Hi, developers and small factories keep asking us for a compact substation they can set down and connect, instead of waiting months for one built on site. It's a ready-made walk-up box that takes the grid's 10 kV and gives out 400 V, 630 kVA at 50 Hz. Plan on 200 a year and a build cost under €40,000 each.

It stands outdoors near the public, at up to 40 °C and IP33, on a plinth over a cable pit. The plot is 7 x 3 m, roof included, with the doors shut. The hired crane lifts 8 tonnes, and I want one lift. The grid arrives in three single-core 240 mm² cables, with a fault level of 20 kA for one second and a 75 kV impulse level. Eight consumers leave on 4 x 120 mm² cables, up to 250 A each. The site earth meets us at two M12 points. We meter at 10 kV, and a full load at 0.85 power factor has to be brought to at least 0.9.

Safety matters most. If the 10 kV protection clears one phase, all three must go off. Nobody gets at a 10 kV cable unless it's earthed, and only the grid's own people may allow theirs to be earthed. An arc inside mustn't come out at the person in front. No 10 kV lever should need more than 250 N. Nothing may leak into the ground, and a failed transformer must come out without moving the station. As for us, we're a sheet-metal and switchgear shop that also winds transformers. Our longest fold is 3 m, and there's no money for panel-sized press dies.

# The design

**What has to fit, and in which order**

The ratings fix the currents: 630/(√3 × 10) = 36.4 A on the grid side and 630/(√3 × 0.4) = about 910 A on the other. The 910 A copper is heavy and costly, so it should be short. That puts the transformer in the middle, with the 400 V room on its left and the 10 kV room on its right. With the transformer at the left end instead, its 10 kV cables would have to pass the whole 2.8 m row of low-voltage cabinets.

The transformer measures 1,040 x 1,780 mm over its fins. I stand it with the long side across the station. Turned lengthwise with the same gaps, it would add 740 mm, and the roof would grow from 6,270 to 7,010 mm, just off the plot. Its 1,780 mm and a mesh guard in front and behind set the body's depth at 2,400 mm. The operator works from outside, through nine leaves on two sides.

The crane rules out concrete. A roof slab 100 mm thick weighs 6.27 × 2.62 × 0.1 × 2.4 = 3.9 t, against about 0.6 t in sheet, and takes the station to 10 t. I choose a welded channel base under a folded steel house, about 6.8 t complete.

**Lifting 6.8 tonnes by the base**

The base is 180 x 70 x 8 channel, sawn and mitred. Two tubes cross it and hold four pull-out bars. An even share is 16.7 kN a bar. But the transformer lies right of the middle, so I estimate that the right-hand pair carries 54%, and in a stiff box one bar of the pair may take it all: 36 kN. At the full 150 mm reach, a 53 mm bar sees 36,000 × 150/14,600 = 370 MPa. S355 would be past its yield, so the bars are turned from 42CrMo4, bought quenched and tempered. They push back in after the lift.

**A house from 3 m folds**

Posts are 2 mm sheet. The rails over the doorways are 4 mm, because they carry the roof and the door stays. The rails are divided at the posts, so the longest fold is 2,925 mm. A roof in two halves would need folds of 3,135 mm, so I make four sheets with upturned edges under caps. The five wall panels are two skins round rock wool.

Without large dies, the louvres are struck one at a time with a small form tool, 144 on each front low-voltage leaf. The transformer leaves get laser-cut grilles whose slats are folded inward. Woven screens with 2 mm mesh cover the eave slots and floor gratings, and stop the 2.5 mm probe of IP3X.

**Transformer: oil, and where the oil goes**

A cast-resin transformer would need no catch tray, but it costs more, and the €40,000 decides for oil. The low-voltage winding has 21 turns at 231 V, or 11 V a turn. With 300 cm² of core that gives 11/(4.44 × 50 × 0.030) = 1.65 T. Foil of 410 x 0.8 mm carries 910/328 = 2.8 A/mm². The cover has a stainless insert under the low-voltage bushings, so that no magnetic steel closes round a single phase's 910 A.

I estimate 6.8 kW of loss here and 7.7 kW in the whole station. The 72 corrugated fins offer 72 × 2 × 0.28 × 0.77 = 31 m², so they pass about 220 W/m². Two ceiling fans, rated at 1 m³/s together, draw air in through the floor gratings and doors and send it out under the eaves.

The transformer stands on rails in a folded, seal-welded tray. Its skids clear the tray's rim, and it slides out through a doorway 1,740 mm wide between its rebates once the guard is off.

**10 kV: speed that doesn't depend on the hand**

I could buy a complete ring-main unit. But 200 stations need 400 switches, enough to spread the cost of casting moulds, and switchgear is our trade. Each switch is a cast-epoxy vessel filled with SF6. A rotor carries twin copper blades through closed, open and earthed.

A slow hand must not draw an arc. The lever therefore turns a star cam against a sprung roller. Past dead centre the spring throws the shaft, and free play in lever and pinion lets it run ahead of the hand. The cam needs up to about 21 N m, which is 93 N at the 225 mm lever.

A blown fuse pushes a striker against a trip bar common to the three phases. The bar frees a ram with 1,010 N behind it, which throws the switch open. A second lever reloads the ram: 1,010 × 75/340 = about 220 N.

Notched discs on the rotors free the interlock slides, so the feeder's and the incoming cable door open only at earthed. A trapped-key lock, whose key the grid's people keep, blocks the incoming switch's way to earth.

For an arc, each cabinet's back has two flaps, each held by three bridges 12 mm wide. In 2 mm sheet these bend at about 9 N m, or 0.7 kPa on the flap. The gas then goes down through floor slots into the pit. In front, five hooks a door catch behind a locking bar.

**400 V: copper, breakers and capacitors**

The main path is 80 x 8 copper, sawn, bent and punched: 910/640 = 1.4 A/mm² in the full section. Flexible links at the bushings take up misfit and hum. Glass-polyester combs brace the bars. Eight 250 A breakers snap onto drop bars in two cabinets.

Full load at 0.85 draws 536 kW and 332 kvar. Six 30 kvar cans, rated at 450 V, give 142 kvar at 400 V. That leaves 190 kvar, a factor of 0.94.

I buy the breakers, fuses, instrument transformers, meters, capacitors, fans, locks and hinges.

**Order of assembly**

Base, floors and tray are welded first, then posts, partitions and rails. The low-voltage row is joined and wired on the bench and lowered in through the open top. The transformer slides in from the front, and the 10 kV row is lowered in after it. Earth ropes and cables follow, then the cabinets are closed. Doors, walls and guards come next. The roof goes on last, bolted from inside and plugged in, so it can come off again.

**Check against the brief**

- Plot: met, 6,270 x 2,620 mm over the roof. That width exceeds the usual 2.55 m road limit, so expect a wide-load permit.
- One lift under 8 t: met by the estimated 6.8 t; weigh the first one. The bars reach only 40 mm past the eaves, so the slings must hang upright from a spreader, which counts toward the 8 t: it and the changes asked for below have 1.2 t left.
- Cost: not costed. The oil transformer, our own switches and the absence of large dies serve it. A priced parts list, with the changes below, must show before release whether it stays under €40,000.
- Folds: met, 2,925 mm at most.
- Cables, M12 earths and 10 kV metering: met, with three 240 mm² lugs, eight glands for cables of 34 to 42 mm, an M12 thread at each end of the base, and three current and three voltage transformers.
- Eight feeders of up to 250 A: met for each alone, missed for four at once in one cabinet. They could draw the full 910 A through one set of 30 x 10 mm drop bars, 3 A/mm², where I count on 630 A. Nothing trips at that load, so the bars and their feed must be made to carry all four feeders, 4 × 250 = 1,000 A. Thicker bars wouldn't fit the breakers' adaptors, so a second bar behind each, or a feed at mid-height, has to be worked out.
- Power factor: met, 0.94 at the 400 V bars and about 0.93 at the meter, where the transformer adds some 25 kvar of its own.
- 20 kA for a second: to be tested. The twin blades' weakest section is 255 mm², or 78 A/mm², and the earth bridge has 190 mm² at its largest bolt hole, or 105 A/mm². If the whole fault goes to earth, a rope of 150 mm² sees 133 A/mm² and warms by about 110 K. The copper can take that; the forces need the test.
- 75 kV impulse: to be tested. The bare droppers stand 126 mm from the metering deck.
- IP33: to be tested in rain.
- 40 °C at full load: to be tested. The exhaust passes a 23 mm gap over the eave angles, about 0.08 m² in all, so the fans won't reach their free flow. Half of it would warm the air by 12 K.
- All phases off together: not shown yet. Any one striker turns the common trip bar with 80 N × 78 mm = 6.2 N m; what the pawl needs under the ram's 1,010 N has to be worked out, and its timing is to be tested.
- Cables reachable only when earthed: met at the cable doors, missed in the transformer room and the cable pit. In the room a screwed guard keeps people off the 10 kV cables, and moving it trips the feeder switch but doesn't earth them. The guards need a lock that is freed only at earthed; how its key passes from the feeder switch to both doorways has to be worked out. The manhole to the pit has just two screws, and the grid's cables down there may be live inside their earthed screens, so its cover needs the grid's lock; how that lock holds the cover to the floor has to be worked out.
- Grid's consent to earth their cables: met by the trapped key. The metering bay opens dead but not earthed, so the fitter clamps portable earths on the droppers. He could touch them first, so the bay needs an earthing switch on its busbars that has to be closed before the door unlocks. It must never be closed together with either load switch, or it could earth the grid's cables without the key; its room and its 20 kA rating have to be worked out. The model that follows has none of the changes asked for in this list or below it, and no station may go out until all of them are made.
- Arc away from the operator: to be tested. I have only calculated the flaps and hooks. The 10 kV room's door has louvres, and the pit also opens into the transformer room's floor gratings, so how the gas is kept from coming out at the front by either way has to be worked out first.
- Levers under 250 N: 93 and 220 N before friction, to be tested. Pulling a fuse is outside this target and takes about 360 N.
- Leaks: missed with hot oil. The tray holds about 496 litres and the transformer 495 cold, which swell by about 0.08% a kelvin to 495 × 1.064 = 527 when they are 80 K hotter. So a full loss of hot oil, or a plinth out of level, spills. The tray must become deeper. That lifts the transformer too, and the new runs of its bars, cables and earth ropes have to be worked out.
- Transformer out on site: met, 1,040 mm through 1,740 mm.

Two more of my choices leave work open. The trip coil lives on 230 V from this same transformer, so a fault that pulls the voltage down leaves only the fuse strikers. The guards can't trip the switch then either, so the trip circuit needs a battery-backed supply, which adds a battery to check and replace. Each trip coil then needs a contact that cuts it off once its switch is open: now the coils go dead with the transformer, but on a battery they could burn out while a guard is off. And SF6 must be recovered at the end of life, and some markets no longer accept it: the EU bars it, with few exceptions, from new switchgear up to 24 kV from 2026. So please tell me where the stations will stand. For such a market the switch needs another gas, and its gaps and breaking capacity must be worked out again.

design.py (build123d, millimetres) builds the pieces and their assembly, and ends with product, the parts list, where each made piece names the folder of its shop programs. Its other words: bodies: what moves as one, the first standing still; joins: how the copies of a body hold; joints: a tree, each at 0 in the pose drawn; stops: copies that meet at the end of a range; loops: pins that close a linkage; couples: gears, screws, belts and cables; followers: pushed along until they touch; springs: their two ends; cables: drawn only; order: each copy with the way it comes from, and how far; show: about six seconds of the product at work; stands: false if it is held, hung or bolted down; mounted: what a wall, door or bench holds; bends: pressed aside as the other moves; carries: the load of its use; yearly: how many are made in a year; spec: the ratings, loads, sizes and flows of such a product; drives: what moves each axis; tools: tool points with their payload; harnesses: wires and cables with their ends, holds and runs, cut to length; fills: oil, gas, sand, potting or vacuum in a vessel, not drawn. Part 1 of 11:

FILE: design.py
"""Prefabricated box substation, 630 kVA, 10/0.4 kV: low-voltage (LV), transformer and high-voltage (HV) rooms in a row."""

from collections import defaultdict
from contextlib import contextmanager
from copy import copy as shallow_copy
from math import acos, asin, atan2, ceil, cos, degrees, hypot, radians, sin, sqrt, tan

from build123d import *


def grid(us, vs):
    return [(u, v) for u in us for v in vs]


def row(count, pitch, middle=0):
    return [middle + (k - (count - 1) / 2) * pitch for k in range(count)]


def polar(radius, turn, about=(0, 0)):
    return (about[0] + radius * cos(radians(turn)), about[1] + radius * sin(radians(turn)))


def shifted(spots, u, v):
    return [(a + u, b + v) for a, b in spots]


# ======================================================================== Sizes

SIDES = (-1, 1)
CORNER_GAP = 0.3  # between the flanges of a folded pan
LONG_BEND = 4  # inside radius of the long folds of frame, walls, roof and doors
PITCH = {4: 0.7, 5: 0.8, 6: 1, 8: 1.25, 10: 1.5, 12: 1.75, 16: 2, 20: 2.5, 27: 2, 30: 2, 48: 2}
CLEAR = {4: 4.5, 4.8: 5.5, 5: 5.5, 6: 6.6, 8: 9, 10: 11, 12: 13.5, 16: 18}
FLATS = {5: 8, 6: 10, 8: 13, 10: 16, 12: 18, 16: 24, 30: 46}
BOLT_HEAD = {5: 3.5, 6: 4, 8: 5.3, 10: 6.4, 12: 7.5, 16: 10}
NUT_HIGH = {6: 5.2, 8: 6.8, 10: 8.4, 12: 10.8, 16: 14.8}
PAN_HEAD = {4: (8, 3.1), 4.8: (9.1, 4), 5: (9.5, 3.7), 6: (12, 4.6)}
CONICAL_WASHER, BUSBAR_BOLT = {10: (23, 2.5), 12: (29, 3)}, 35  # DIN 6908, pressed flat; the bolts' length
CLINCH_HOLE, CLINCH_BODY = {5: 6.4, 6: 8.75}, {5: (8.7, 2), 6: (11, 4)}  # self-clinching nuts
FLANGE_HEAD = {5: (11.8, 5.4), 8: (18, 8), 10: (22.3, 9.2), 12: (26.6, 11.5)}  # DIN 6921
PILOT = 3.8  # for 4.8 tapping screws
SHEET_SCREW = "Tapping screw 4.8x13"

STEEL, STRONG_STEEL, SHEET, GALVANISED, COPPER = "mild steel S235", "structural steel S355", "steel DC01", "galvanised steel DX51D", "copper ETP"
GREY, BLACK, LIGHT, ZINC = "#5c6a78 paint", "#1a1d20 paint", "#cfd2cf paint", "zinc steel"

# ---- Housing
LENGTH = 6050
DEPTH = 2400
END, FACE = LENGTH / 2, DEPTH / 2
FLOOR, RAIL_Z, WALL_TOP = 180, 2330, 2415
FRAME_T, WALL, REBATE = 2, 40, 22
LINTEL_T = 4  # the rails over the doorways carry the roof and the doors' stays
FRAME_FOLD = LONG_BEND + FRAME_T
CORNER_POST, MID_POST, RAIL_DEEP = 75, 66, 70
POST_X = (-100, 1750)
OPENINGS = {"LV": (CORNER_POST - END, POST_X[0] - MID_POST / 2), "Transformer": (POST_X[0] + MID_POST / 2, POST_X[1] - MID_POST / 2), "HV": (POST_X[1] + MID_POST / 2, END - CORNER_POST)}
PARTITION_X = (-70, 1720)  # the faces toward the LV and HV rooms
PARTITION_FLANGE = 24
TRANSFORMER_X = sum(POST_X) / 2
PANEL_T, PANEL_PITCH = 1.5, FACE - CORNER_POST  # two wall panels at each end, one behind the HV room
REAR_PANEL_X = OPENINGS["HV"][0] + PANEL_PITCH / 2
GASKET_WIDE, GASKET_T = 18, 8
GUARD_Y, GUARD_Z, GUARD_DEEP, GUARD_T = 1085, (200, 2250), 25, 1.5
GUARD_WIDE = (PARTITION_X[1] - PARTITION_X[0]) / 2 - FRAME_T
GUARD_SCREWS = grid([-15], row(2, 1500))  # on the doorway's side of the mesh
MESH_WIRE, MESH_PITCH, MESH_COUNT, GUARD_WINDOW, GUARD_WINDOW_Z = 4, 40, (20, 48), (800, 600), row(3, 650)
DOOR_SENSOR_AT, GUARD_FLAG = (GUARD_WIDE / 2 - 42, -995), (60, 30, 40)  # the flag's reach, height and depth

# ---- Base
BASE_FLANGE, BASE_WALL, FLOOR_T = 70, 8, 6
CROSS, CROSS_BACK = (160, 63, 6.5), -33  # channel of cross members and rails, and its back from their line
GAUGE = 660  # transformer rails
CROSS_X = (-2275, -1675, -875, PARTITION_X[0], *row(2, GAUGE, TRANSFORMER_X), PARTITION_X[1], 2600)
ANCHOR_X = row(4, 1850)
LIFT_X, LIFT_Z = (-2105, 2248), 105
LIFT_TUBE, LIFT_WALL, LIFT_BAR, LIFT_LONG, LIFT_HEAD = 70, 8, 53, 500, (70, 10)
LIFT_TRAVEL, LIFT_SCREW, LIFT_SEAT = 150, 460, (18, 23)
LIFT_SLOTS, LIFT_SLOT_WIDE = [sorted((side * (FACE - LIFT_SCREW), side * (FACE - LIFT_SCREW + LIFT_TRAVEL - 0.5))) for side in SIDES], 17
EARTH_Y, EARTH_Z, EARTH_BOSS = -1160, 110, (40, 15)
MANHOLE, MANHOLE_AT, MANHOLE_SCREWS = (600, 500), (-1275, -820), grid((-315, 315), [0])
GLAND_WINDOW, GLAND_SCREWS, GLAND_Y, GLAND_HOLES = (300, 200), grid((-165, 165), (-115, 115)), -30, grid(row(2, 120), row(2, 90))
COVER_LAP, GLAND_T = 30, 3
STRIP, STRIP_END = (40, 12), 40  # tapped flats under the floor, to which the cabinets are bolted
TRAY, TRAY_T = (1680, 1920, 160), 3  # holds all the transformer's oil
RAIL_TOP = FLOOR + TRAY_T + CROSS[0]
GRATING, GRATING_PITCH, GRATING_COUNT, GRATING_Y = (20, 90), 30, 56, row(2, 2050)  # air inlets in the floor in front of and behind the transformer
ARC_VENT, ARC_VENT_PITCH, ARC_VENT_COUNT, ARC_VENT_AT = (60, 500), 75, 10, (2170, 820)  # lets an arc's gas down into the cable pit, behind the HV cabinets
SCREEN, SCREEN_T, SCREEN_LAP = "woven steel screen, galvanised, mesh 2, wire 0.4", 0.8, 10

# ---- Roof
OVERHANG, FASCIA, ROOF_PITCH, ROOF_T = 110, 65, 5, 1.5
EAVE = FACE + OVERHANG
RIDGE, SLOPE = FASCIA + EAVE * tan(radians(ROOF_PITCH)), EAVE / cos(radians(ROOF_PITCH))
ROOF_X = (-END - OVERHANG, -1515, 60, 1515, END + OVERHANG)  # ends and seams
CAP_WIDE, CAP_HIGH, ROOF_FOLD = 22, 28, LONG_BEND + ROOF_T
EAVE_LIP, EAVE_SLOT, EAVE_SLOT_PITCH, CEILING_SLOT = 20, (85, 66), 100, (10, 66)
ROOF_ANGLE, ROOF_ANGLE_T, PURLIN, PURLIN_T, PURLIN_AT = 50, 8, 40, 4, 650
ROOF_BOLT_X, ROOF_BOLT_IN = (-2700, -1000, 1000, 2700), 25
RAFTER_X, DIVIDER_X, RAFTER_FOOT = (-2270, -1495, -790, TRANSFORMER_X, 2370), (-60, 1680), 30
WOOL_X, WOOL_SLAB = (-2640, -1880, -1140, -410, 2050, 2710), (600, 2000, 40)
CEILING_Y, CEILING_Z = 1162, WALL_TOP + ROOF_ANGLE_T
ROOF_BOND = (2630, -1000)  # the roof's earth stud
FAN_AT, FAN_BORE, FAN_SCREWS = grid(row(2, 770, TRANSFORMER_X), [0]), 406, grid((-210, 210), (-210, 210))
LAMP_AT, LAMP_SCREWS = {"LV": (-1560, -800), "Transformer": (700, -800), "HV": (2340, -800)}, grid([0], (-95, 95))
WIRE_TRAY, WIRE_TRAY_LIP, WIRE_TRAY_Y, WIRE_TRAY_PITCH, WIRE_TRAY_WINDOW = (60, 60), 20, -450, 100, (70, 30)
WIRE_TRAY_LONG, WIRE_TRAYS = {"Long": 1600, "Short": 700}, (("Long", -1210), ("Long", 850), ("Short", 2140))

# ---- Doors; places on a leaf are measured from its hinge line, its face and the ground
DOOR_Z, DOOR_DEEP, DOOR_T, DOOR_SWING = (186, 2320), 35, 2, 120
HINGE_GAP, LOCK_GAP = 3, 10
DOOR_MIDDLE = (FLOOR + RAIL_Z) / 2
HANDS = {"LV": (1, -1), "Transformer": (1, -1), "HV": (-1,)}  # 1: hinged on the left; -1: hinged on the right, with the lock
LEAF = {room: (x1 - x0 - LOCK_GAP) / len(HANDS[room]) - HINGE_GAP for room, (x0, x1) in OPENINGS.items()}
LEAF_EDGE = {room: HINGE_GAP / 2 + wide for room, wide in LEAF.items()}
LEAF_MIDDLE = {room: (HINGE_GAP + wide) / 2 for room, wide in LEAF.items()}
HINGE_Z, HINGE_OUT, HINGE_BARREL, HINGE_HIGH, HINGE_KNUCKLE = (356, 1482, 2156), 8, 14, 76, 24
HINGE_POST_SCREW, HINGE_PEG, HINGE_DOOR_SCREW, HINGE_DOOR_PEG = [(-12, 22)], [(-12, -22)], [(16, 0)], [(26, 0)]
LOUVRE, LOUVRE_PITCH, LOUVRE_ROWS, LOUVRE_COLUMNS = (72, 20, 8), (100, 34), 12, {"LV": 6, "HV": 5}
VENT_Z = {"LV": row(2, 1310, DOOR_MIDDLE + 5), "Transformer": row(2, 1190, DOOR_MIDDLE), "HV": row(2, 1310, DOOR_MIDDLE + 5)}
VENT_SHIFT = 25  # punched fields on locking leaves lie so much nearer the hinge
GRILLE, GRILLE_WINDOW = 510, (460, 460)
SLATS, SLAT_PITCH, SLAT_LONG, SLAT_WIDE, SLAT_BAR, SLAT_FOLD = 10, 45, 436, 33, 8, 60
FILTER_T, SMALL_POCKET, LARGE_POCKET = 12, (640, 470, 13), (490, 490, 40)
DOOR_TUBE, DOOR_TUBE_T, DOOR_TUBE_BEND, DOOR_TUBE_FOOT, TUBE_FROM_HINGE, TUBE_FROM_EDGE = 30, 2, 90, 220, 85, 37  # the frame in each leaf
LOCK, LOCK_BODY, LOCK_FROM_EDGE, LOCK_Z = (105, 210, 10), (84, 176, 24), 114, 1285
LOCK_SCREWS, SPINDLE_UP, SPINDLE_SQUARE = grid([0], (-97, 97)), 30, 8
FLAP, FLAP_PIVOT, FLAP_OPEN = (78, 150, 4), (-12, 80), {"LV": 180, "Transformer": 15, "HV": 0}
LATCH_Y, LATCH_T, CRANK, TONGUE = WALL + FRAME_T, 5, 14, 120
TONGUE_Z, TONGUE_STEP, TONGUE_WING = (-26, 4), (48, 82), (28, 22, 15)  # its edges, its joggle, and its wing's width, length and angle
ROD_WIDE, ROD_T, ROD_BITE, ROD_RAMP, GUIDE_BACK, GUIDE_T = 16, 6, 20, (12, 4), 42, 3  # the ramp's length and rise
CAM_Y = LATCH_Y + ROD_T + 1
ROD_REACH = {1: RAIL_Z - REBATE + ROD_BITE - LOCK_Z - SPINDLE_UP, -1: LOCK_Z + SPINDLE_UP - FLOOR - REBATE + ROD_BITE}
STAY_DOOR, STAY_FRAME, STAY_Z, STAY_T, STAY_PIN = (220, DOOR_T + DOOR_TUBE / 2), (420, 57), 2292, 5, 8
DOOR_TUBE_TOP = STAY_Z - STAY_T - 1
STAY_STUD, DOOR_HELD = (18, 30), 100  # diameters at the arm and at the rail; the angle at which the stay locks
BOND_Z, FRAME_BOND = 2060, (70, 58)  # the earth stud on the leaf's tube, and the earth bolt under the top rail
BOND_X = [OPENINGS[room][hand < 0] + hand * (HINGE_GAP / 2 + FRAME_BOND[0]) for room in OPENINGS for hand in HANDS[room]] + [ROOF_BOND[0]]
TRIANGLE, TRIANGLE_Z, PLATE, PLATE_Z = (320, 272), 1236, (232, 116), 1304
HV_SIGNS = (774, 420)  # triangle and plate from the hinge

# ---- Transformer; places from the middle of its tank and the top of the rails
SKID, SKID_LONG = (100, 48, 5), 760
TANK_X, TANK_Y, TANK_T, TROUGH_HIGH = 240, 610, 6, 225  # half sizes inside
FIN_T, FIN_GAP, FIN_DEEP, FIN_PITCH, FIN_HIGH, FIN_RIM, FIN_COUNT = 1.5, 6, 280, 45, 800, 15, {"side": 26, "end": 10}  # they take the hot oil's swell at 0.07 bar
FIN_TIE, FIN_HOOP, FIN_HOOP_BEND, FIN_HOOP_GAP = (6, 20), (TANK_X + FIN_DEEP, TANK_Y + FIN_DEEP), 240, 24  # ties the fins' tips
RIM, LID_GASKET_T, LID_T = (50, 75, 10), 5, 8
FIN_Z = SKID[1] + TROUGH_HIGH
RIM_TOP = FIN_Z + FIN_HIGH + RIM[1]
LID_TOP = RIM_TOP + LID_GASKET_T + LID_T
RIM_BOLT_OUT, SIDE_BOLTS, END_BOLTS = 30, row(9, 150), row(3, 170)
LID_BOLTS = grid(row(2, 2 * (TANK_X + RIM_BOLT_OUT)), SIDE_BOLTS) + grid(END_BOLTS, row(2, 2 * (TANK_Y + RIM_BOLT_OUT)))
SOCKET, DRAIN_AT, TANK_EARTH_Y, TANK_EARTH_Z = (42, 25), (120, 90), {"LV": 420, "HV": -255}, 110
PACKETS = ((200, 32), (180, 54), (150, 73), (110, 89), (60, 100))  # strip width, and half the stack out to it: 300 cm2 net
LIMB_PITCH, CORE_WINDOW, CORE_Z, LAMINATION = 385, 510, 533, 0.27
LIMB_Y, YOKE_OUT = row(3, LIMB_PITCH), (CORE_WINDOW + PACKETS[0][0]) / 2
YOKE_TOP, COIL_ORDER = CORE_Z + YOKE_OUT + PACKETS[0][0] / 2, (1, 0, 2)
COIL_HIGH, HV_COIL_HIGH, FOIL_WIDE = 440, 400, 410
CORE_TUBE, LV_COIL, BARRIER, HV_COIL = (211, 216), (220, 272), (281, 287), (296, 370)  # diameters
LV_WINDING = {"turns": 21, "wire": [FOIL_WIDE, 0.8], "cover": "film", "amps": 910, "volts": 231}  # foil in star, with film between the turns and pressboard strips along both edges
HV_WINDING = {"turns": 955, "wire": 3.15, "cover": "enamel", "amps": 21, "volts": 10500}  # in delta; the middle tap, 10 kV, lies at 909 turns
RING_STEP, RING_TOP, RING_DROP = BARRIER[1] / 2 + 0.5, (CORE_WINDOW - COIL_HIGH) / 2, (HV_COIL_HIGH - COIL_HIGH) / 2
CORE_FOOT, FOOT_BORE, FOOT_SOLE, FOOT_GAP = (440, 70), 30, 20, 6  # the active part hangs from the cover, so far clear of the floor
FOOT_PIN, FOOT_PIN_X, TIE_BOLT = 20, 185, 560
CLAMP, CLAMP_LONG, CLAMP_PAD = (140, 60, 10), 1100, 3
CLAMP_X, CLAMP_TOP = PACKETS[-1][1] + CLAMP_PAD, CORE_Z + CORE_WINDOW / 2 + CLAMP[0]
YOKE_ROD_Y, TIE_X, TIE_Y, HANGER_Y = row(2, 1040), 138, row(2, LIMB_PITCH), row(2, 900)
LEAD, LEAD_X, STAR_X, STAR_Z, LEAD_GAP = (60, 6), -215, -180, 855, 8
CORE_FLAT, FINISH_X = -PACKETS[-1][1] - 0.5, -131  # the core tube follows the limb's flat, which leaves room for the start bar
START_X = CORE_FLAT - (CORE_TUBE[1] - CORE_TUBE[0]) / 2
LEAD_WAY, OIL_WAY, OIL_WAY_FROM = LEAD[0] + 8, 30, 128
LV_STEM_COLLAR, LV_STEM_FLATS, HV_STEM_FLATS, HV_CAP_FLATS, STEM_KEY, STEM_WASHER_T = 50, 46, 18, 50, (22, 8, 4), 4
STEM_CORD, STEM_GLAND = 5, (4, 6.5)  # an O-ring round each stem, and the width and depth of its seat in the porcelain
LV_BUSHING_X, LV_BUSHING_Y, LV_TANK_HOLE = -130, row(4, 150, -75), 56  # neutral, then three phases; bushing 1/1250
HV_BUSHINGS, HV_TANK_HOLE, HV_STUDS = grid([120], row(3, 280)), 74, [polar(123 / 2, turn) for turn in range(45, 360, 90)]  # bushing 24/250
BUSHING_GASKET_T, LV_PORCELAIN, LV_COLLAR, FLAG_TOP, FLAG_OUT = 3, (-50, 85), -62, 136, 60
FLAG_T, FLAG_TAIL, FLAG_SLIT, PINCH_X = 30, 42, 2, 28
HV_PORCELAIN, HV_FLANGE, HV_CAP_TOP, HV_STEM_TOP, HV_STEM_HEAD, HV_CAP_GRIP = (-100, 230), 20, 250, 275, (24, 5), 13
TAP_AT, FILLER_AT, THERMOMETER_AT, LUG_AT = (0, 440), (130, -545), (-120, -530), grid([0], (-570, 570))
TAP_STUD_R, TAP_STUD_END, TAP_STUD_TURNS, TAP_LEAD_Y, TAP_LEAD_PITCH = 48, -118, [row(5, 24, turn) for turn in (144, 264, 24)], (-350, -35, 350), 14  # five studs and five leads a phase
LEAD_BOARD, COIL_END_TURN, COIL_END_Z, DELTA_Z = (1060, 10), 35, 185, (190, 240, 240)  # a winding's two ends come out so far round from the clamps' side, above and below its middle

# ---- HV cabinets; places from the middle of a cabinet's front at the floor
HV_WIDE, HV_LEFT, HV_FRONT, HV_DEEP, HV_HIGH = {"feeder": 500, "metering": 375, "incoming": 375}, 1726, -450, 940, 1850
HV_X = {kind: HV_LEFT + sum(list(HV_WIDE.values())[:k]) + wide / 2 for k, (kind, wide) in enumerate(HV_WIDE.items())}
CABINET_T, HV_SIDE_FLANGE, PAN_FLANGE = 2, 25, 20
HV_FEET = grid([0], (60, 880))
EAR, EAR_HOLE, EAR_Y = (80, 60), 22, row(2, 620, HV_DEEP / 2)  # lifting ears on the side sheets
HV_ANCHORS = [foot for x in HV_X.values() for foot in shifted(HV_FEET, x, HV_FRONT)]
HV_TIES = grid([65], (300, 1780))  # bolts between neighbours
SHELF_Z, DECK_Z, BULKHEAD_Y = 1000, 1235, 130
HV_DOOR_Z, HV_PANEL_SCREW_Z, SIGHT_GLASS, SIGHT_Z = (25, SHELF_Z - 3), (1075, 1800), (160, 100), 780
RELIEF_FLAP, RELIEF_FLAP_Z, RELIEF_SLIT, RELIEF_BRIDGE = (256, 318), (900, 1550), 2, 12  # three bridges hinge each flap, and yield at 0.7 kPa
DOOR_HOOK_Z, DOOR_HOOK_NECK, DOOR_HOOK_BARB, DOOR_HOOK_TIP = row(5, 205, 520), 25, 10, 22  # each hook bears about 1.7 kN
LOCK_BAR_X, LOCK_BAR_Y, LOCK_BAR_T, LOCK_BAR_LIFT = (-45, -11), CABINET_T + 0.1, 3, 15  # x from the cabinet's right side
LOCK_BAR_LUG, LOCK_BAR_LUG_Z, LOCK_BAR_LUG_OUT = 20, DOOR_HOOK_Z[::2], (15, 50, 15)  # the height of a lug's neck and of its nose; the long lug is the grip
POLE_MIDDLE, POLE_PITCH = 540, 210
POLE_Y = row(3, POLE_PITCH, POLE_MIDDLE)
SHELL_R, SHELL_WALL, SHELL_LONG, SHELL_END, SHELL_FLANGE = 124, 12, 700, 20, (300, 740, 15)
SWITCH_Z, SHELL_BOLTS, DECK_WINDOW = DECK_Z + SHELL_FLANGE[2], grid((-138, 138), row(2, 560)), (2 * SHELL_R + 2, SHELL_LONG + 4)
CONTACT_R, CONTACT_T, TERMINAL_TOP, PALM_DOWN, EARTH_CONTACT_TURN = 78, 12, 250, 240, -60
LEVER_TURN, ROTOR_TURN, LOST_TURN = 180, 120, 30  # closed, through open, to earthed; the operating shaft has free play in its pinion
SWITCH_OPEN, SWITCH_TURN = LEVER_TURN / 2 - LOST_TURN, LEVER_TURN - LOST_TURN  # at the pinion
HV_BAR, HV_BAR_Z = (40, 10), SWITCH_Z + TERMINAL_TOP
BUS_WINDOW, TOP_SCREW_IN = (710, 270), 13  # the top's screws go into the flanges of bulkheads and backs
GEAR_MODULE, PINION_TEETH, WHEEL_TEETH, GEAR_Y, BACKLASH = 2.5, 28, 35, (106.8, 121.8), 0.15
DRIVE_X = GEAR_MODULE * (PINION_TEETH + WHEEL_TEETH) / 2
OPEN_TURNS = row(2, LOST_TURN * PINION_TEETH / WHEEL_TEETH, ROTOR_TURN / 2)  # the open rotor, as it comes from closed and from earthed
SHAFT, BUSH, HUB, HUB_LONG, CROSS_PIN, ROLLER_PIN = 20, 24, 36, 14, 6, 8
SHOULDER, PILLAR, PLUNGER_HEAD, PLUNGER_STEM = 25, 18, 30, 16
JOURNAL, PRESS = SHAFT - 0.04, 0.02  # dowels are pressed into holes that are reamed so much under size
DRIVE_PLATE, DRIVE_PLATE_T, FRONT_PLATE_Y = (-120, 150, -100, 190), 6, 40
REAR_PLATE_Y, SHAFT_END = BULKHEAD_Y - CABINET_T - DRIVE_PLATE_T, BULKHEAD_Y - CABINET_T - 0.5
PILLARS, STOP_PIN_R = [(-100, 110), (130, -80)], 30
STAR, STAR_FLANK, STAR_Y, ROLLER = (27, 47), 25, (64, 76), 24  # radii of the star cam's valleys, lobes and flanks
GEAR_PIN_Y, CAM_PIN_Y = GEAR_Y[0] - HUB_LONG / 2, STAR_Y[1] + HUB_LONG / 2
SPRING_Z, GUIDE_HIGH, PLUNGER_PIN_LONG = (63, 143), 40, 90
DRIVE_SPRING = {"outer": 30, "wire": 5, "active_coils": 9, "free_length": 93, "fitted_length": SPRING_Z[1] - SPRING_Z[0]}
LEVER, LEVER_Y, LEVER_SQUARE, LEVER_BORE, LEVER_STOP = 225, (-36, -24), 14, 16, 16
LEVER_PLAY, LEVER_REST = 90, 60  # the shaft runs so far ahead of the lever; the lever of a closed switch lies on its dog, so far left of upright
LEVER_JOURNAL, LEVER_PIN_Y, LEVER_SEAT = LEVER_BORE - 0.1, LEVER_Y[0] + CROSS_PIN / 2, (LEVER_Y[0] - 6, LEVER_Y[1] + 0.2)
INDICATOR, INDICATOR_ROOT, INDICATOR_T = 120, 88, 12
INTERLOCK_WIDE, INTERLOCK_T, INTERLOCK_LIFT, INTERLOCK_PINS = 24, 3, 15, grid([0], (1030, 1160))
SLIDE_LIFT = {"feeder": INTERLOCK_LIFT, "incoming": 2 * INTERLOCK_LIFT}  # the incoming slide rises half way at open, and all the way at earthed
METERING_BOLTS = {"feeder": 0, "incoming": 130}  # each slide has a second bolt in the metering door
CATCH, CATCH_T, CATCH_LIP, CATCH_PRELOAD = (90, 25), 0.8, 14, 6  # the leaf that holds a lifted slide; its preload in degrees
GATE_FOOT, GATE_T, GATE_LONG, GATE_TAIL, GATE_PIVOT, GATE_STOP, GATE_SWING = 18, 8, 110, 90, 12, 40, 12
GATE_AT = (-(INDICATOR_ROOT + GATE_FOOT) / 2 - 1, SWITCH_Z + GATE_LONG)
GATE_TURN = 80  # the rotor stops steel on steel, 4 degrees short of the dead centre toward earth
DAMPER, DAMPER_PITCH, DAMPER_LONG, DAMPER_ROD, DAMPER_STROKE, DAMPER_BLOCK, DAMPER_NUT = 12, 1, 56, 4, 10, 24, (14, 4)  # it takes the 17 J left of a trip at 1.7 kN
EARTHING_LOCK_AT = (GATE_AT[0] - 70, GATE_AT[1] + 55)
FUSE_BODY, FUSE_CAP, FUSE_OUT = (66, 292), (45, 33), 37  # HV fuse 292
CLIP_T, CLIP_BASE, CLIP_WRAP, CLIP_LIP, CLIP_PRELOAD, CLIP_BOLT = 2, 38, 20, (7.5, 30), 2, 20  # wrap and preload in degrees; the lip's length and angle
CLIP_Z = (SWITCH_Z - PALM_DOWN, SWITCH_Z - PALM_DOWN - FUSE_BODY[1] - FUSE_CAP[1])
FUSE_FOOT_T, FUSE_LUG_X, INSULATOR_TOP, INSULATOR_LONG, INSULATOR_ASIDE = 12, -40, -103, 130, -30
EARTH_SHAFT_AT, EARTH_SHAFT_Y, EARTH_BLADE, EARTH_CRANK, LINK_T = (205, 590), (100, 800), 188, 70, 6
JAW_T, JAW_FROM, JAW_LIP, JAW_PRELOAD = 0.8, 24, (9, 30), 2  # the lip's length and angle; the preload in degrees
FUSE_FOOT_Y, FUSE_FOOT_END = JAW_T - CONTACT_T / 2, 62
INCOMER, CABLE_RAIL, CABLE_RAIL_T, CABLE_CLEAT_Z, CABLE_CLEAT_DEEP = 35, (500, 40), 6, 170, 48
INCOMER_PALM, INCOMER_AXIS, VOLTAGE_TAP = 7, 15, (220, 30)  # the tap's place along the sleeve, and its reach
INCOMER_Y = CONTACT_T / 2 + INCOMER_AXIS
ARRESTER_X, ARRESTER_SCREWS, CT_X, CT_SCREWS, VT_X, VT_SCREWS = 40, grid((-70, 70), [0]), 132, grid([0], (-86, 86)), -50, grid((-115, 115), [0])
CT_BEAM, DROPPER = 84, 16  # the edge of the metering deck keeps 125 from the bare droppers
BOTTOM_SCREWS = {"feeder": shifted(ARRESTER_SCREWS, ARRESTER_X, -POLE_PITCH / 3), "metering": shifted(VT_SCREWS, VT_X, 0)}
HV_EARTH_BAR, HV_EARTH_Y, HV_ROPE_X, BRAID_X, VT_EARTH_X = (30, 10), 180, {"feeder": -180, "incoming": 140}, 185, row(4, 20, 110)
HV_EARTH_BOLTS, HV_EARTH_TOP, HV_EARTH_DOWN = grid(HV_X.values(), [HV_FRONT + HV_EARTH_Y]), CABINET_T + HV_EARTH_BAR[1], (HV_ROPE_X["incoming"], 430)
BRIDGE_R, BRIDGE_TAIL, EARTH_RISER_Y = 140, 37.5, 922  # the bar across a switch's earth contacts, and the riser that it laps onto
EARTH_LAP = polar(BRIDGE_TAIL, 180 - EARTH_CONTACT_TURN, polar(BRIDGE_R, 90 - EARTH_CONTACT_TURN, (0, SWITCH_Z)))
ARRESTER_Y, SCREEN_Y, ARRESTER_LEAD_X = [y - POLE_PITCH / 3 for y in POLE_Y], [y + 65 for y in POLE_Y], -68
BRAID_COLLAR_Y, BRAID_COLLAR_T, BRAID_COLLAR_OUT = 130, 15, 25
LUG_T, LUG_AXIS, LUG_LONG, SLEEVE_LONG = 4, 8, 65, 235
HV_CABLE, HV_CABLE_Y, HV_CABLE_BEND = 24, [y + FUSE_FOOT_Y + FUSE_FOOT_T + LUG_AXIS for y in POLE_Y], 240  # bent on a former to ten diameters
HV_CABLE_OUT, HV_CABLE_HELD, RISER_CLAMP_DEEP = 265, (700, 1000), 40  # the transformer's cables rise so far from the partition, and are cleated at these heights
GROMMET_HOLE, WIRE_HOLE, HV_CABLE_HOLES = 50.4, 22, grid(HV_CABLE_Y, [CLIP_Z[1] - SLEEVE_LONG - HV_CABLE_BEND])
GAS_VALVE_Z, GAUGE_X, GAUGE_HOLE, GAUGE_STEM = 80, 110, 53, (8, 140)
HV_INSTRUMENT_Z, HV_RAIL_Z, METERING_DEVICES = 1680, 1400, {"Test terminals": 8.2, "VT breaker": 70}

# ---- Fuse trip; x and z from the switch's shaft, y from the cabinet's front
TOE, TOE_R = polar(65, 202), 10  # the arm of the rotor's crank that the ram strikes
RAM_AT, RAM, RAM_TAIL, RAM_TOP, RAM_LONG, RAM_STROKE = (-62, 90), 16, 12, -34.5, 245, 50
RAM_COLLAR, COLLAR_Z, RAM_OVERTRAVEL = 44, (-139, -125), 1.2
RAM_FLAT, RAM_TAIL_PLAY = 4, 0.1  # the flat on the tail, from the axis
TRIP_SPRING = {"outer": 40, "wire": 5, "active_coils": 11, "free_length": 155, "fitted_length": 80}
RAM_FRAME_X, RAM_FRAME_WIDE, RAM_FRAME_T, RAM_SEAT = (-84, -28), 36, 6, COLLAR_Z[0] - TRIP_SPRING["fitted_length"]
TRIP_AT, TRIP_TURN, TRIP_BAR, TRIP_PIVOT, TRIP_SQUARE, PADDLE = (-78, -212), 12, 40, 16, 10, (88, 24, 10)
PAWL_Y, TRIP_STUB_END, TRIP_STUB_KEY, TRIP_HANGER_T = (113, 119), 170, 25, 3
RAM_ROD, TRIP_JOURNAL, TRIP_BUSH, RAM_PIN_LONG = RAM - 0.1, TRIP_PIVOT - 0.1, 18, 65
PAWL_SPRING, PAWL_SPRING_X, PAWL_SPRING_Z = {"outer": 8, "wire": 0.7, "active_coils": 18, "free_length": 24, "fitted_length": 31}, 12.5, 52
COIL_AT, COIL_CASE, COIL_STROKE, COIL_SCREWS, COIL_WIRE = (-170, 105, -196), (50, 46, 66), 10, grid((-34, 34), [33]), (-222, 70)
CHARGE_AT, CHARGE_NOSE, CHARGE_NOSE_R, CHARGE_KNEE, CHARGE_GRIP = (-168, -95), (70, 27), 8, polar(195, 106), polar(340, 95)
CHARGE_TURN, CHARGE_ARM_Y, CHARGE_LEVER_Y = round(degrees(atan2(*CHARGE_NOSE[::-1]) + asin(RAM_STROKE / 2 / hypot(*CHARGE_NOSE))), 1), row(2, 10, RAM_AT[1]), (-23, -15)

# ---- LV cabinets; places from the middle of a cabinet's front at the floor
LV_ROW, LV_WIDE = ("outgoing", "outgoing", "capacitor", "main"), {"outgoing": 600, "capacitor": 800, "main": 800}
LV_RIGHT, LV_FRONT, LV_DEEP, LV_HIGH = -75, -450, 800, 2000
LV_X = [LV_RIGHT - sum(LV_WIDE[other] for other in LV_ROW[k:]) + LV_WIDE[kind] / 2 for k, kind in enumerate(LV_ROW)]
FEEDER_X = LV_X[:2]
PROFILE, PROFILE_T, LV_CAP, BEAM_Z = 40, 2, 25, (400, 1300)
UPRIGHT_HIGH = LV_HIGH - LV_CAP
LV_ANCHORS = grid(LV_X, row(2, LV_DEEP - PROFILE, LV_FRONT + LV_DEEP / 2))
LV_DOOR_Z, LV_PANEL_Z, LV_PANEL_SCREW_Z, LV_TIE_Z = (45, 1347), (1352, UPRIGHT_HIGH - 2), (1390, 1945), 1100
MOUNT_Y, MOUNT_TOP = 330, {"outgoing": 1400, "capacitor": 1400, "main": 1660}
BAR, BAR_BEND, BAR_END = (80, 8), 10, grid((-20, 20), (-20, 20))  # bar end 80
LAP = BAR_END[::3]  # crossing bars take two bolts on the diagonal
MAIN_Y, MAIN_Z, SUPPORT_BOLT_Z = 700, row(3, 140, 1680), row(2, 450, 1680)
FEED_Z, FEED_RISE_X, FEED_Y = 1880, 380, [y - LV_FRONT for y in LV_BUSHING_Y]
FLEXIBLE_T, FLEXIBLE_HIGH, FLEXIBLE_BEND = 8, 260, 100
FLAG_X, FLAG_Z = TRANSFORMER_X + LV_BUSHING_X - FLAG_OUT, RAIL_TOP + LID_TOP + FLAG_TOP
WALL_PLATE, WALL_PLATE_SCREWS = (680, 160, 6), grid(row(2, 640), row(2, 120))
POLE_X, TERMINAL_Y, TERMINAL_BOLTS = row(3, -150), 238, (-20, 20)
NEUTRAL_X, NEUTRAL_LAP_X, NEUTRAL_Z, STANDOFF = 275, (340, 205), 352, 40
KNIFE_Z, KNIFE_REACH, BREAKER_Z, BREAKER_REACH, BREAKER_CASE, BREAKER_FACE, LV_CT_Z = 1480, 140, 960, 240, (440, 400), (260, 280), 560
DEVICE_SCREWS = {KNIFE_Z: grid(row(2, 450), row(2, 260)), BREAKER_Z: grid(row(2, 480), row(2, 320))}
RISER_FOOT, RISER_Y, JOG = 350, 650, 70
BRACE_SCREW_Y, NUT_BAR = (125, 175), (90, 25, 12)  # the braces' screws, from either end of the cabinet
SHIELD_Y, SHIELD_FOOT, SHIELD_SCREW = {"outgoing": 163, "main": 66}, {"outgoing": 395, "main": 60}, (50, BEAM_Z[1] + PROFILE / 2)
DROP, DROP_X, DROP_Y, DROP_END = (30, 10), row(3, 60), 280, 520  # 60 mm busbar system
CLEAT_Z, CLEAT_SCREWS = (560, 1345), grid((-95, 95), [0])
FEEDER_Z, STEP_Z = row(4, 170, 950), row(6, 115, 950)
CAPACITOR_AT, CAPACITOR_HIGH, CAPACITOR_SHELF_T = grid(row(3, 200), (470, 640)), 280, 5
CONTACTOR_Z, CONTACTOR_PITCH, SERVICE_RAIL = 470, 66, (218, 1100)
CONTACTOR_RAILS = grid((242, -242), [CONTACTOR_Z])
EARTH_BAR, EARTH_BAR_Y = (40, 5), 720
SERVICE_DEVICES = {"Terminal strip": -46, "Trip relay": 26, "Fan thermostat": 54, "Miniature breaker": 91}
METER_Z, PILOT_Z = 1850, 1720
INSTRUMENTS = {"main": [(96, x) for x in row(4, 140)], "capacitor": [(96, -110), (144, 90)], "outgoing": [(96, 0)]}
PILOT_X = dict(zip(("Red lamp", "Green lamp", "Stop button"), row(3, 90)))
CUTOUTS, DEVICE_HOLE = {48: (92, 45), 96: (92, 92), 144: (138, 138)}, 22.5
DIN_LONG, DIN_DEEP, DIN_SCREWS, BARB = 220, 7.5, grid((-100, 100), [0]), 0.6
INNER_FACE, INNER_GAP, INNER_HINGE_OUT, INNER_HINGE_LONG, INNER_SWING, LATCH_IN = -20, 2, 7, 900, 90, 32
NEUTRAL_TERMINAL, NEUTRAL_WAYS, NEUTRAL_BORE_END = (136, 50, 36), (-52, -26, 26, 52), -15

# ---- Wiring
WIRE_D, CORD, PROBE_CABLE, FEEDER_CABLE = {1.5: 3, 2.5: 3.7, 4: 4.2, 6: 4.8, 10: 6.1, 16: 7.3, 25: 8.8, 35: 10.1, 120: 16.6}, 7.1, 5.6, 41  # across: wires by their mm2, the 3 x 1.5 cable, and two more
CORD_BEND, FORK_LEAD, SQUEEZE = 40, 16, 0.4  # a branch parts from its bundle so far before it turns; glands and cleats are so much tighter than their cables
TIE_SLOT, HEAVY_TIE_SLOT, HEAVY_BUNDLE = (8, 4, 12), (14, 8, 18), 25  # length, width and pitch of a tie's two slots
TIE_PITCH, TIE_IN, TIE_GAP, GRIP_IN = 250, 25, 0.3, 4  # a tie stands so far from a branch, and a grommet grips so far from its sheet
PIT_Z, BOND_LOOP, BOND_SAG, BRAID_LOOP_Y, HV_LOOP_Y = 15, 185, 70, 270, 105  # where the site's cables go on; how far the loops of bonds, braid and HV instruments reach
MOUTH, WAY_PITCH, RAIL_WAY, PROBE_WAY = 2, 8, 17.5, 38.5  # terminals: the depth of their mouths, their pitch, and their heights over a rail
MODULE, STRIP_TERMINAL, TEST_TERMINAL = (17.8, 88), (6.2, 46), (8.2, 46)  # width and height of one pole on a rail
STRIP_NETS, STRIP_GROUP = ["ON"] * 4 + ["L"] * 3 + ["TRIP"] * 2 + ["N"] * 8 + ["PE"] * 3, 5  # like terminals are bridged; the wires of five leave together
CONTACTOR, STEP_WIRE_Y, STEP_PITCH, STEP_FUSE_WAY, STEP_FUSE_PITCH, CAN_TERMINAL = (56, 120, 85), 255, 17, 220, 33, 30
STEP_CANS = (3, 5, 6, 4, 1, 2)  # the can of each step, so that no two bundles cross
FEEDER_WIRE_Y, FEEDER_PITCH, FEEDER_LANES, FEEDER_STRIP_Z, GLAND_HIGH = 240, 35, (190, 235), 90, 45
METER_DEEP, CONTROLLER_DEEP, HV_METER_DEEP, PILOT_DEEP = 60, 65, 45, 45
AUXILIARY, AUXILIARY_AT, LV_CT_WAYS, HV_CT_WAYS, VT_WAYS = (16, 30, 50), (250, 40), (-35, 38, 0), (10, -45, 20), (100, 0, 58)  # terminals on the air breaker and the instrument transformers
SOCKET_BOX, SOCKET_BOX_SCREWS, SOCKET_X, SOCKET_Y, SOCKET_TOP = (120, 70, 28), grid((-68, 68), [0]), row(4, 30), {"roof": -17, "field": 17}, 32
LAMP_SOCKET_X, LAMP_SOCKET_Y, THERMOMETER_SOCKET, TRIP_SOCKET_OUT, COIL_WAY_Z = (-18, 18), 92, (-48, 0, 72), 12, 56
FAN_DEEP, FAN_BOX, FAN_GLAND, FAN_TIES = 120, (60, 30), (0, -48, -131), (111.5, 189.5)  # the ties lie between the guard's rings
DIVIDER_TAB, TAB, RING_T, EARTH_STUD = (5 - INSULATOR_LONG, 0, 33), (6.3, 0.8, 8), 0.8, (18, 2, 12)  # the stud's collar, its thickness, and the thread's length
WIRE_DUCT, TOP_WIRE_HOLE, SMALL_DUCT, DUCT_GAP, DUCT_SCREW_IN = 40, (240, 120), (30, 40), 18, 40
UPRIGHT_DUCT_X, UPRIGHT_DUCT_Z, CROSS_DUCT_Z, POST_DUCT_X, POST_DUCT_Z = 344, (660, 1300), row(2, 230, SERVICE_RAIL[1]), (LV_WIDE["capacitor"] - PROFILE) / 2, (1920 - DIN_LONG, 1920)
CROSS_DUCT_X = (UPRIGHT_DUCT_X - SMALL_DUCT[0] / 2 - DIN_LONG, UPRIGHT_DUCT_X - SMALL_DUCT[0] / 2)
COIL_LOOM_Z, MAIN_LANE_X, LINE_TAP, NEUTRAL_TAP_Y, LOOP_Y = 592, -300, (-25, 1700), 20, 140  # behind the LV panels the wires make a loop, for drawing a device out
CHANNEL, CHANNEL_LONG, CHANNEL_Y, SHELF_HOLE_IN = (25, 16), 600, 60, 24  # steel wire channels in the HV cabinets
LEVEL_CHANNELS = {"feeder": (500, CLIP_Z[0] - VOLTAGE_TAP[0]), "metering": (500, CABINET_T + VT_WAYS[2]), "incoming": (500, CLIP_Z[0] - VOLTAGE_TAP[0])}  # y and z of their middles
UPRIGHT_CHANNELS = {"feeder": (CHANNEL_Y, 1380), "metering": (100, 550), "incoming": (CHANNEL_Y, 1380)}
ROPE, ROPE_HOLE, ROPE_LUG, ROPE_PALM, ROPE_AXIS = 18, 32.4, 63, 6.5, 12  # earth ropes 150 mm2; gland hole M32
LV_ROPE_X, LV_EARTH_DOWN = {"base": LV_X[0] - 100, "neutral": LV_X[-1] - 240, "tank": LV_X[-1] + 240}, (LV_X[0] - 240, LV_FRONT + EARTH_BAR_Y)
ROPE_DOWN, BASE_BOSS_BEYOND = {"left": LV_EARTH_DOWN, "right": shifted([HV_EARTH_DOWN], HV_X["incoming"], HV_FRONT)[0]}, 240
WIRE_WAY, FIELD_WAY, TRIP_WAY = (WIRE_TRAY_Y + WIRE_TRAY[0] / 2, CEILING_Z - WIRE_TRAY[1] + 8), (LV_FRONT + TOP_WIRE_HOLE[1] + SOCKET_Y["field"], 2325), (-1080, 2345)  # y and z of the holes in the partitions
EARTH_WAY = {"LV": (LV_FRONT + EARTH_BAR_Y, FLOOR + BEAM_Z[0] - EARTH_BAR[1] - ROPE_AXIS), "HV": (HV_FRONT + 45, RAIL_TOP + TANK_EARTH_Z)}
SENSOR_WAY, SENSOR_BACK, THERMOMETER_LANE = (-600, 2290), 20, -750


# ======================================================================== Sketches and features

PLANES = {"X": Plane.YZ, "Y": Plane.XZ, "Z": Plane.XY}
ACROSS = {"X": "YZ", "Y": "XZ", "Z": "XY"}  # what a sketch's u and v are when it is extruded along that axis
RIGHT, LEFT, BACK, FRONT, UP, DOWN = (1, 0, 0), (-1, 0, 0), (0, 1, 0), (0, -1, 0), (0, 0, 1), (0, 0, -1)
WAYS = {"X": RIGHT, "Y": BACK, "Z": UP}
CENTRE = [(0, 0)]


def outline(corners):
    """Sketch of a polygon; a third number on a corner rounds it."""
    with BuildSketch() as sketch:
        Polygon(*[c[:2] for c in corners], align=None)
        for u, v, radius in [c for c in corners if len(c) == 3]:
            fillet(sketch.vertices().sort_by_distance((u, v, 0))[0], radius)
    return sketch.sketch


def windows(wide, high, centres=CENTRE, radius=0, angle=0):
    """Sketch of like rectangles."""
    with BuildSketch() as sketch:
        with Locations(*centres):
            if radius:
                RectangleRounded(wide, high, radius, rotation=angle)
            else:
                Rectangle(wide, high, rotation=angle)
    return sketch.sketch


def rect(u0, u1, v0, v1, radius=0):
    return windows(abs(u1 - u0), abs(v1 - v0), [((u0 + u1) / 2, (v0 + v1) / 2)], radius)


def discs(diameter, centres=CENTRE, bore=0):
    with BuildSketch() as sketch:
        with Locations(*centres):
            Circle(diameter / 2)
            if bore:
                Circle(bore / 2, mode=Mode.SUBTRACT)
    return sketch.sketch


def obround(start, end, wide):
    with BuildSketch() as sketch:
        SlotCenterPoint(((start[0] + end[0]) / 2, (start[1] + end[1]) / 2), end, wide)
    return sketch.sketch


def ticks(radius, long, wide, turns):
    """Sketch of a dial's marks."""
    with BuildSketch() as sketch:
        for turn in turns:
            with Locations(polar(radius, turn)):
                Rectangle(long, wide, rotation=turn)
    return sketch.sketch


def hexagon(flats):
    with BuildSketch() as sketch:
        RegularPolygon(flats / 2, 6, major_radius=False)
    return sketch.sketch


def folded(line, thick, radius=None):
    """Section of a folded sheet or bar. The metal lies to the left of the line; inside radius one thickness unless given, for all bends or as a corner's third number."""
    points = [Vector(*p[:2]) for p in line]
    radii = [p[2] if len(p) == 3 else radius or thick for p in line]
    lefts = [Vector(a.Y - b.Y, b.X - a.X).normalized() for a, b in zip(points, points[1:])]
    near, far = [line[0]], [tuple(points[0] + lefts[0] * thick)[:2]]
    for point, inside, a, b in zip(points[1:], radii[1:], lefts, lefts[1:]):
        other, turns_left = point + (a + b) * (thick / (1 + a.dot(b))), a.cross(b).Z > 0
        near.append((point.X, point.Y, inside + thick * turns_left))
        far.append((other.X, other.Y, inside + thick * (not turns_left)))
    return outline([*near, line[-1], tuple(points[-1] + lefts[-1] * thick)[:2], *far[::-1]])


def channel(high, wide, wall, u=0, v=0):
    """Section of a channel with the foot of its back at u, v and its flanges toward +u."""
    return outline(shifted([(0, 0), (wide, 0), (wide, wall), (wall, wall), (wall, high - wall), (wide, high - wall), (wide, high), (0, high)], u, v))


def angle(wide, high, wall):
    """Section of an angle with its heel at the origin; a negative leg points the other way."""
    u, v = wall * wide / abs(wide), wall * high / abs(high)
    return outline([(0, 0), (wide, 0), (wide, v), (u, v), (u, high), (0, high)])


def pad(sketch, axis, start, end, mode=Mode.ADD):
    """Extrudes a sketch between two places on an axis."""
    extrude(Pos(Vector(WAYS[axis]) * min(start, end)) * PLANES[axis].location * sketch, abs(end - start), dir=WAYS[axis], mode=mode)


def pocket(sketch, axis, start, end):
    pad(sketch, axis, start, end, Mode.SUBTRACT)


def trim(sketch, axis, start, end):
    pad(sketch, axis, start, end, Mode.INTERSECT)


def holes(diameter, centres, axis, start, end):
    pocket(discs(diameter, centres), axis, start, end)


def mouths(diameter, centres, axis, face):
    """Where wires enter a bought device's terminals; the clamps inside are left out"""
    holes(diameter, centres, axis, *row(2, 2 * MOUTH, face))


def round_sockets(centres, axis, root, face):
    """M12 sockets, IEC 61076-2-111."""
    pad(discs(16, centres), axis, root, face)
    mouths(9, centres, axis, face)


TIE_SEATS = defaultdict(list)


def tie_slots(piece, thick):
    """Two slots with a bridge between them, wherever a harness is tied to this sheet."""
    for seat, (long, wide, pitch) in TIE_SEATS[piece]:
        extrude(seat * windows(long, wide, grid([0], row(2, pitch))), thick, dir=-Plane(seat).z_dir, mode=Mode.SUBTRACT)


def turned(profile, axis="Z", at=(0, 0, 0), mode=Mode.ADD):
    """Revolves a profile of (radius, place along the axis)."""
    way, radial = Vector(WAYS[axis]), Vector(WAYS[ACROSS[axis][0]])
    revolve(Plane(at, radial, radial.cross(way)) * outline(profile), Axis(at, way), mode=mode)

def pan(axis, us, vs, face, rim, thick, radius=None):
    """A sheet with four flanges and relieved corners: its face lies at face on the axis, and the flanges reach to rim."""
    fold = thick + (radius or thick)
    for (across, along), (a, b), (c, d) in ((ACROSS[axis], sorted(us), sorted(vs)), (ACROSS[axis][::-1], sorted(vs), sorted(us))):
        line = [(a, rim), (a, face), (b, face), (b, rim)][:: 1 if rim > face else -1]
        pad(folded(line if ACROSS[along][0] == across else [p[::-1] for p in line[::-1]], thick, radius), along, c + fold, d - fold)
    (u0, u1), (v0, v1), end = sorted(us), sorted(vs), thick + CORNER_GAP
    root = face + (fold if rim > face else -fold)
    pad(windows(thick, v1 - v0 - 2 * end, grid((u0 + thick / 2, u1 - thick / 2), [(v0 + v1) / 2])), axis, root, rim)
    pad(windows(u1 - u0 - 2 * end, thick, grid([(u0 + u1) / 2], (v0 + thick / 2, v1 - thick / 2))), axis, root, rim)


PIECES = {}


def made(name, material, finish=None, **more):
    """Enters a piece that the shop makes in the list of pieces."""
    def enter(make):
        PIECES[name] = {"folder": make.__name__.removeprefix("make_"), "material": material, **({"finish": finish} if finish else {}), **more}
        return make
    return enter


def bought(name, what, material, finish, grams, **more):
    """Enters a bought piece in the list of pieces."""
    def enter(make):
        PIECES[name] = {"bought": what, "material": material, "finish": finish, "grams": grams, **more}
        return make
    return enter


def point(axis, spot, level):
    """The point at u, v of a sketch and at level on its axis."""
    place = {**dict(zip(ACROSS[axis], spot)), axis: level}
    return [place[k] for k in "XYZ"]


def threads(size, centres, axis, start, end, male=False, pitch=None):
    return [{"male": male, "d": size, "pitch": pitch or PITCH[size], "from": point(axis, c, start), "to": point(axis, c, end)} for c in centres]


# ======================================================================== Standard fasteners

STANDARDS = {"Bolt": "ISO4017", "Cap screw": "ISO4762", "Pan screw": "ISO7045", "Tapping screw": "TAPPING", "Nut": "ISO4032", "Thin nut": "ISO4035", "Lock nut": "ISO7040", "Wing nut": "DIN315", "Rivet": "RIVET", "Rod": "ROD", "Dowel": "ISO2338", "Clinch nut": "CLINCH"}


def make_bolt(size, length):
    with BuildPart() as part:
        pad(hexagon(FLATS[size]), "Z", 0, BOLT_HEAD[size])
        pad(discs(size), "Z", -length, 0)
    return part.part


def make_cap_screw(size, length):
    with BuildPart() as part:
        pad(discs(FLATS[size]), "Z", 0, size)
        pad(discs(size), "Z", -length, 0)
        pocket(hexagon(round(0.8 * size)), "Z", 0.45 * size, size)
    return part.part


def make_pan_screw(size, length, tip=0):
    across, high = PAN_HEAD[size]
    with BuildPart() as part:
        end = [(0.1 * size, -length), (size / 2, tip - length)] if tip else [(size / 2, -length)]
        turned([(0, -length), *end, (size / 2, 0), (across / 2, 0), (across / 2, high / 2), (0.3 * across, high), (0, high)])
    return part.part


def make_tapping_screw(size, length):
    return make_pan_screw(size, length, tip=0.8 * size)


def make_nut(size, high=None):
    with BuildPart() as part:
        pad(hexagon(FLATS[size]), "Z", 0, high or NUT_HIGH[size])
        holes(size, CENTRE, "Z", 0, size)
    return part.part


def make_thin_nut(size):
    return make_nut(size, size / 2)


def make_lock_nut(size):
    with BuildPart() as part:
        add(make_nut(size))
        pad(discs(1.4 * size, bore=size), "Z", NUT_HIGH[size], 1.2 * size)
    return part.part


def make_clinch_nut(size):
    across, high = CLINCH_BODY[size]
    with BuildPart() as part:
        pad(discs(across, bore=size), "Z", 0, high)
        pad(discs(CLINCH_HOLE[size], bore=size), "Z", -0.9, 0)
    return part.part


def o_ring(bore, cord):
    with BuildPart() as part:
        Torus((bore + cord) / 2, cord / 2)
    return part.part


def make_wing_nut(size):
    with BuildPart() as part:
        turned([(size / 2, 0), (size, 0), (0.8 * size, 1.3 * size), (size / 2, 1.3 * size)])
        for side in SIDES:
            pad(outline([(side * u * size, v * size) for u, v in ((0.8, 0.4), (2.5, 1.7), (2.5, 2.3), (1.7, 2.6), (0.7, 1.2))]), "Y", -0.2 * size, 0.2 * size)
    return part.part


def make_rivet(size, grip):
    head = [(0.5 * size, 0), (0.875 * size, 0), (0.65 * size, 0.38 * size), (0.2 * size, 0.6 * size), (0, 0.6 * size)]
    with BuildPart() as part:
        turned([*[(r, -grip - z) for r, z in head[::-1]], *head])
    return part.part


def make_rod(size, length):
    with BuildPart() as part:
        pad(discs(size), "Z", -length, 0)
    return part.part


def make_dowel(size, length):
    with BuildPart() as part:
        pad(discs(size), "Z", 0, length)
    return part.part


def make_flange_bolt(size, length):
    across, high = FLANGE_HEAD[size]
    with BuildPart() as part:
        turned([(0, -length), (size / 2, -length), (size / 2, 0), (across / 2, 0), (across / 2, 0.15 * size), (0.7 * size, 0.3 * size), (0, 0.3 * size)])
        pad(hexagon(FLATS[size]), "Z", 0, high)
    return part.part


def buy_flange_bolts(*kinds):
    for size, length, grams in kinds:
        bought(f"Flange bolt M{size}x{length}", f"serrated locking hexagon flange bolt DIN 6921 M{size} x {length}, 8.8", "bolt steel 23MnB4", ZINC, grams,
               threads=threads(size, CENTRE, "Z", min(2 * size + 6 - length, 0), -length, male=True))(make_flange_bolt)


def make_busbar_bolt(size, length=BUSBAR_BOLT):
    across, thick = CONICAL_WASHER[size]
    with BuildPart() as part:
        pad(discs(across), "Z", 0, thick)
        pad(hexagon(FLATS[size]), "Z", thick, thick + BOLT_HEAD[size])
        pad(discs(size), "Z", thick - length, 0)
    return part.part


def make_busbar_nut(size):
    across, thick = CONICAL_WASHER[size]
    with BuildPart() as part:
        pad(discs(across), "Z", 0, thick)
        pad(hexagon(FLATS[size]), "Z", thick, thick + NUT_HIGH[size])
        holes(size, CENTRE, "Z", 0, thick + NUT_HIGH[size])
    return part.part


def buy_busbar_fasteners(size, bolt_grams, nut_grams):
    thick = CONICAL_WASHER[size][1]
    bought(f"Busbar bolt M{size}", f"hexagon bolt M{size} x {BUSBAR_BOLT}, 8.8, with captive conical washer, DIN 6900-5", "bolt steel 23MnB4", ZINC, bolt_grams,
           threads=threads(size, CENTRE, "Z", 0, thick - BUSBAR_BOLT, male=True))(make_busbar_bolt)
    bought(f"Busbar nut M{size}", f"hexagon nut M{size}, class 8, with captive conical washer", "bolt steel 23MnB4", ZINC, nut_grams,
           threads=threads(size, CENTRE, "Z", 0, thick + NUT_HIGH[size]))(make_busbar_nut)


buy_flange_bolts((5, 10, 4), (8, 10, 12), (8, 16, 14), (8, 25, 17), (8, 45, 24), (10, 20, 26), (10, 30, 31), (12, 16, 36))
buy_busbar_fasteners(10, 36, 17)
buy_busbar_fasteners(12, 55, 28)


# ======================================================================== Base


def base_channel(length):
    pad(channel(FLOOR, BASE_FLANGE, BASE_WALL), "X", -length / 2, length / 2)
    trim(outline([(-length / 2, 0), (length / 2, 0), (length / 2 - BASE_FLANGE, BASE_FLANGE), (BASE_FLANGE - length / 2, BASE_FLANGE)]), "Z", 0, FLOOR)
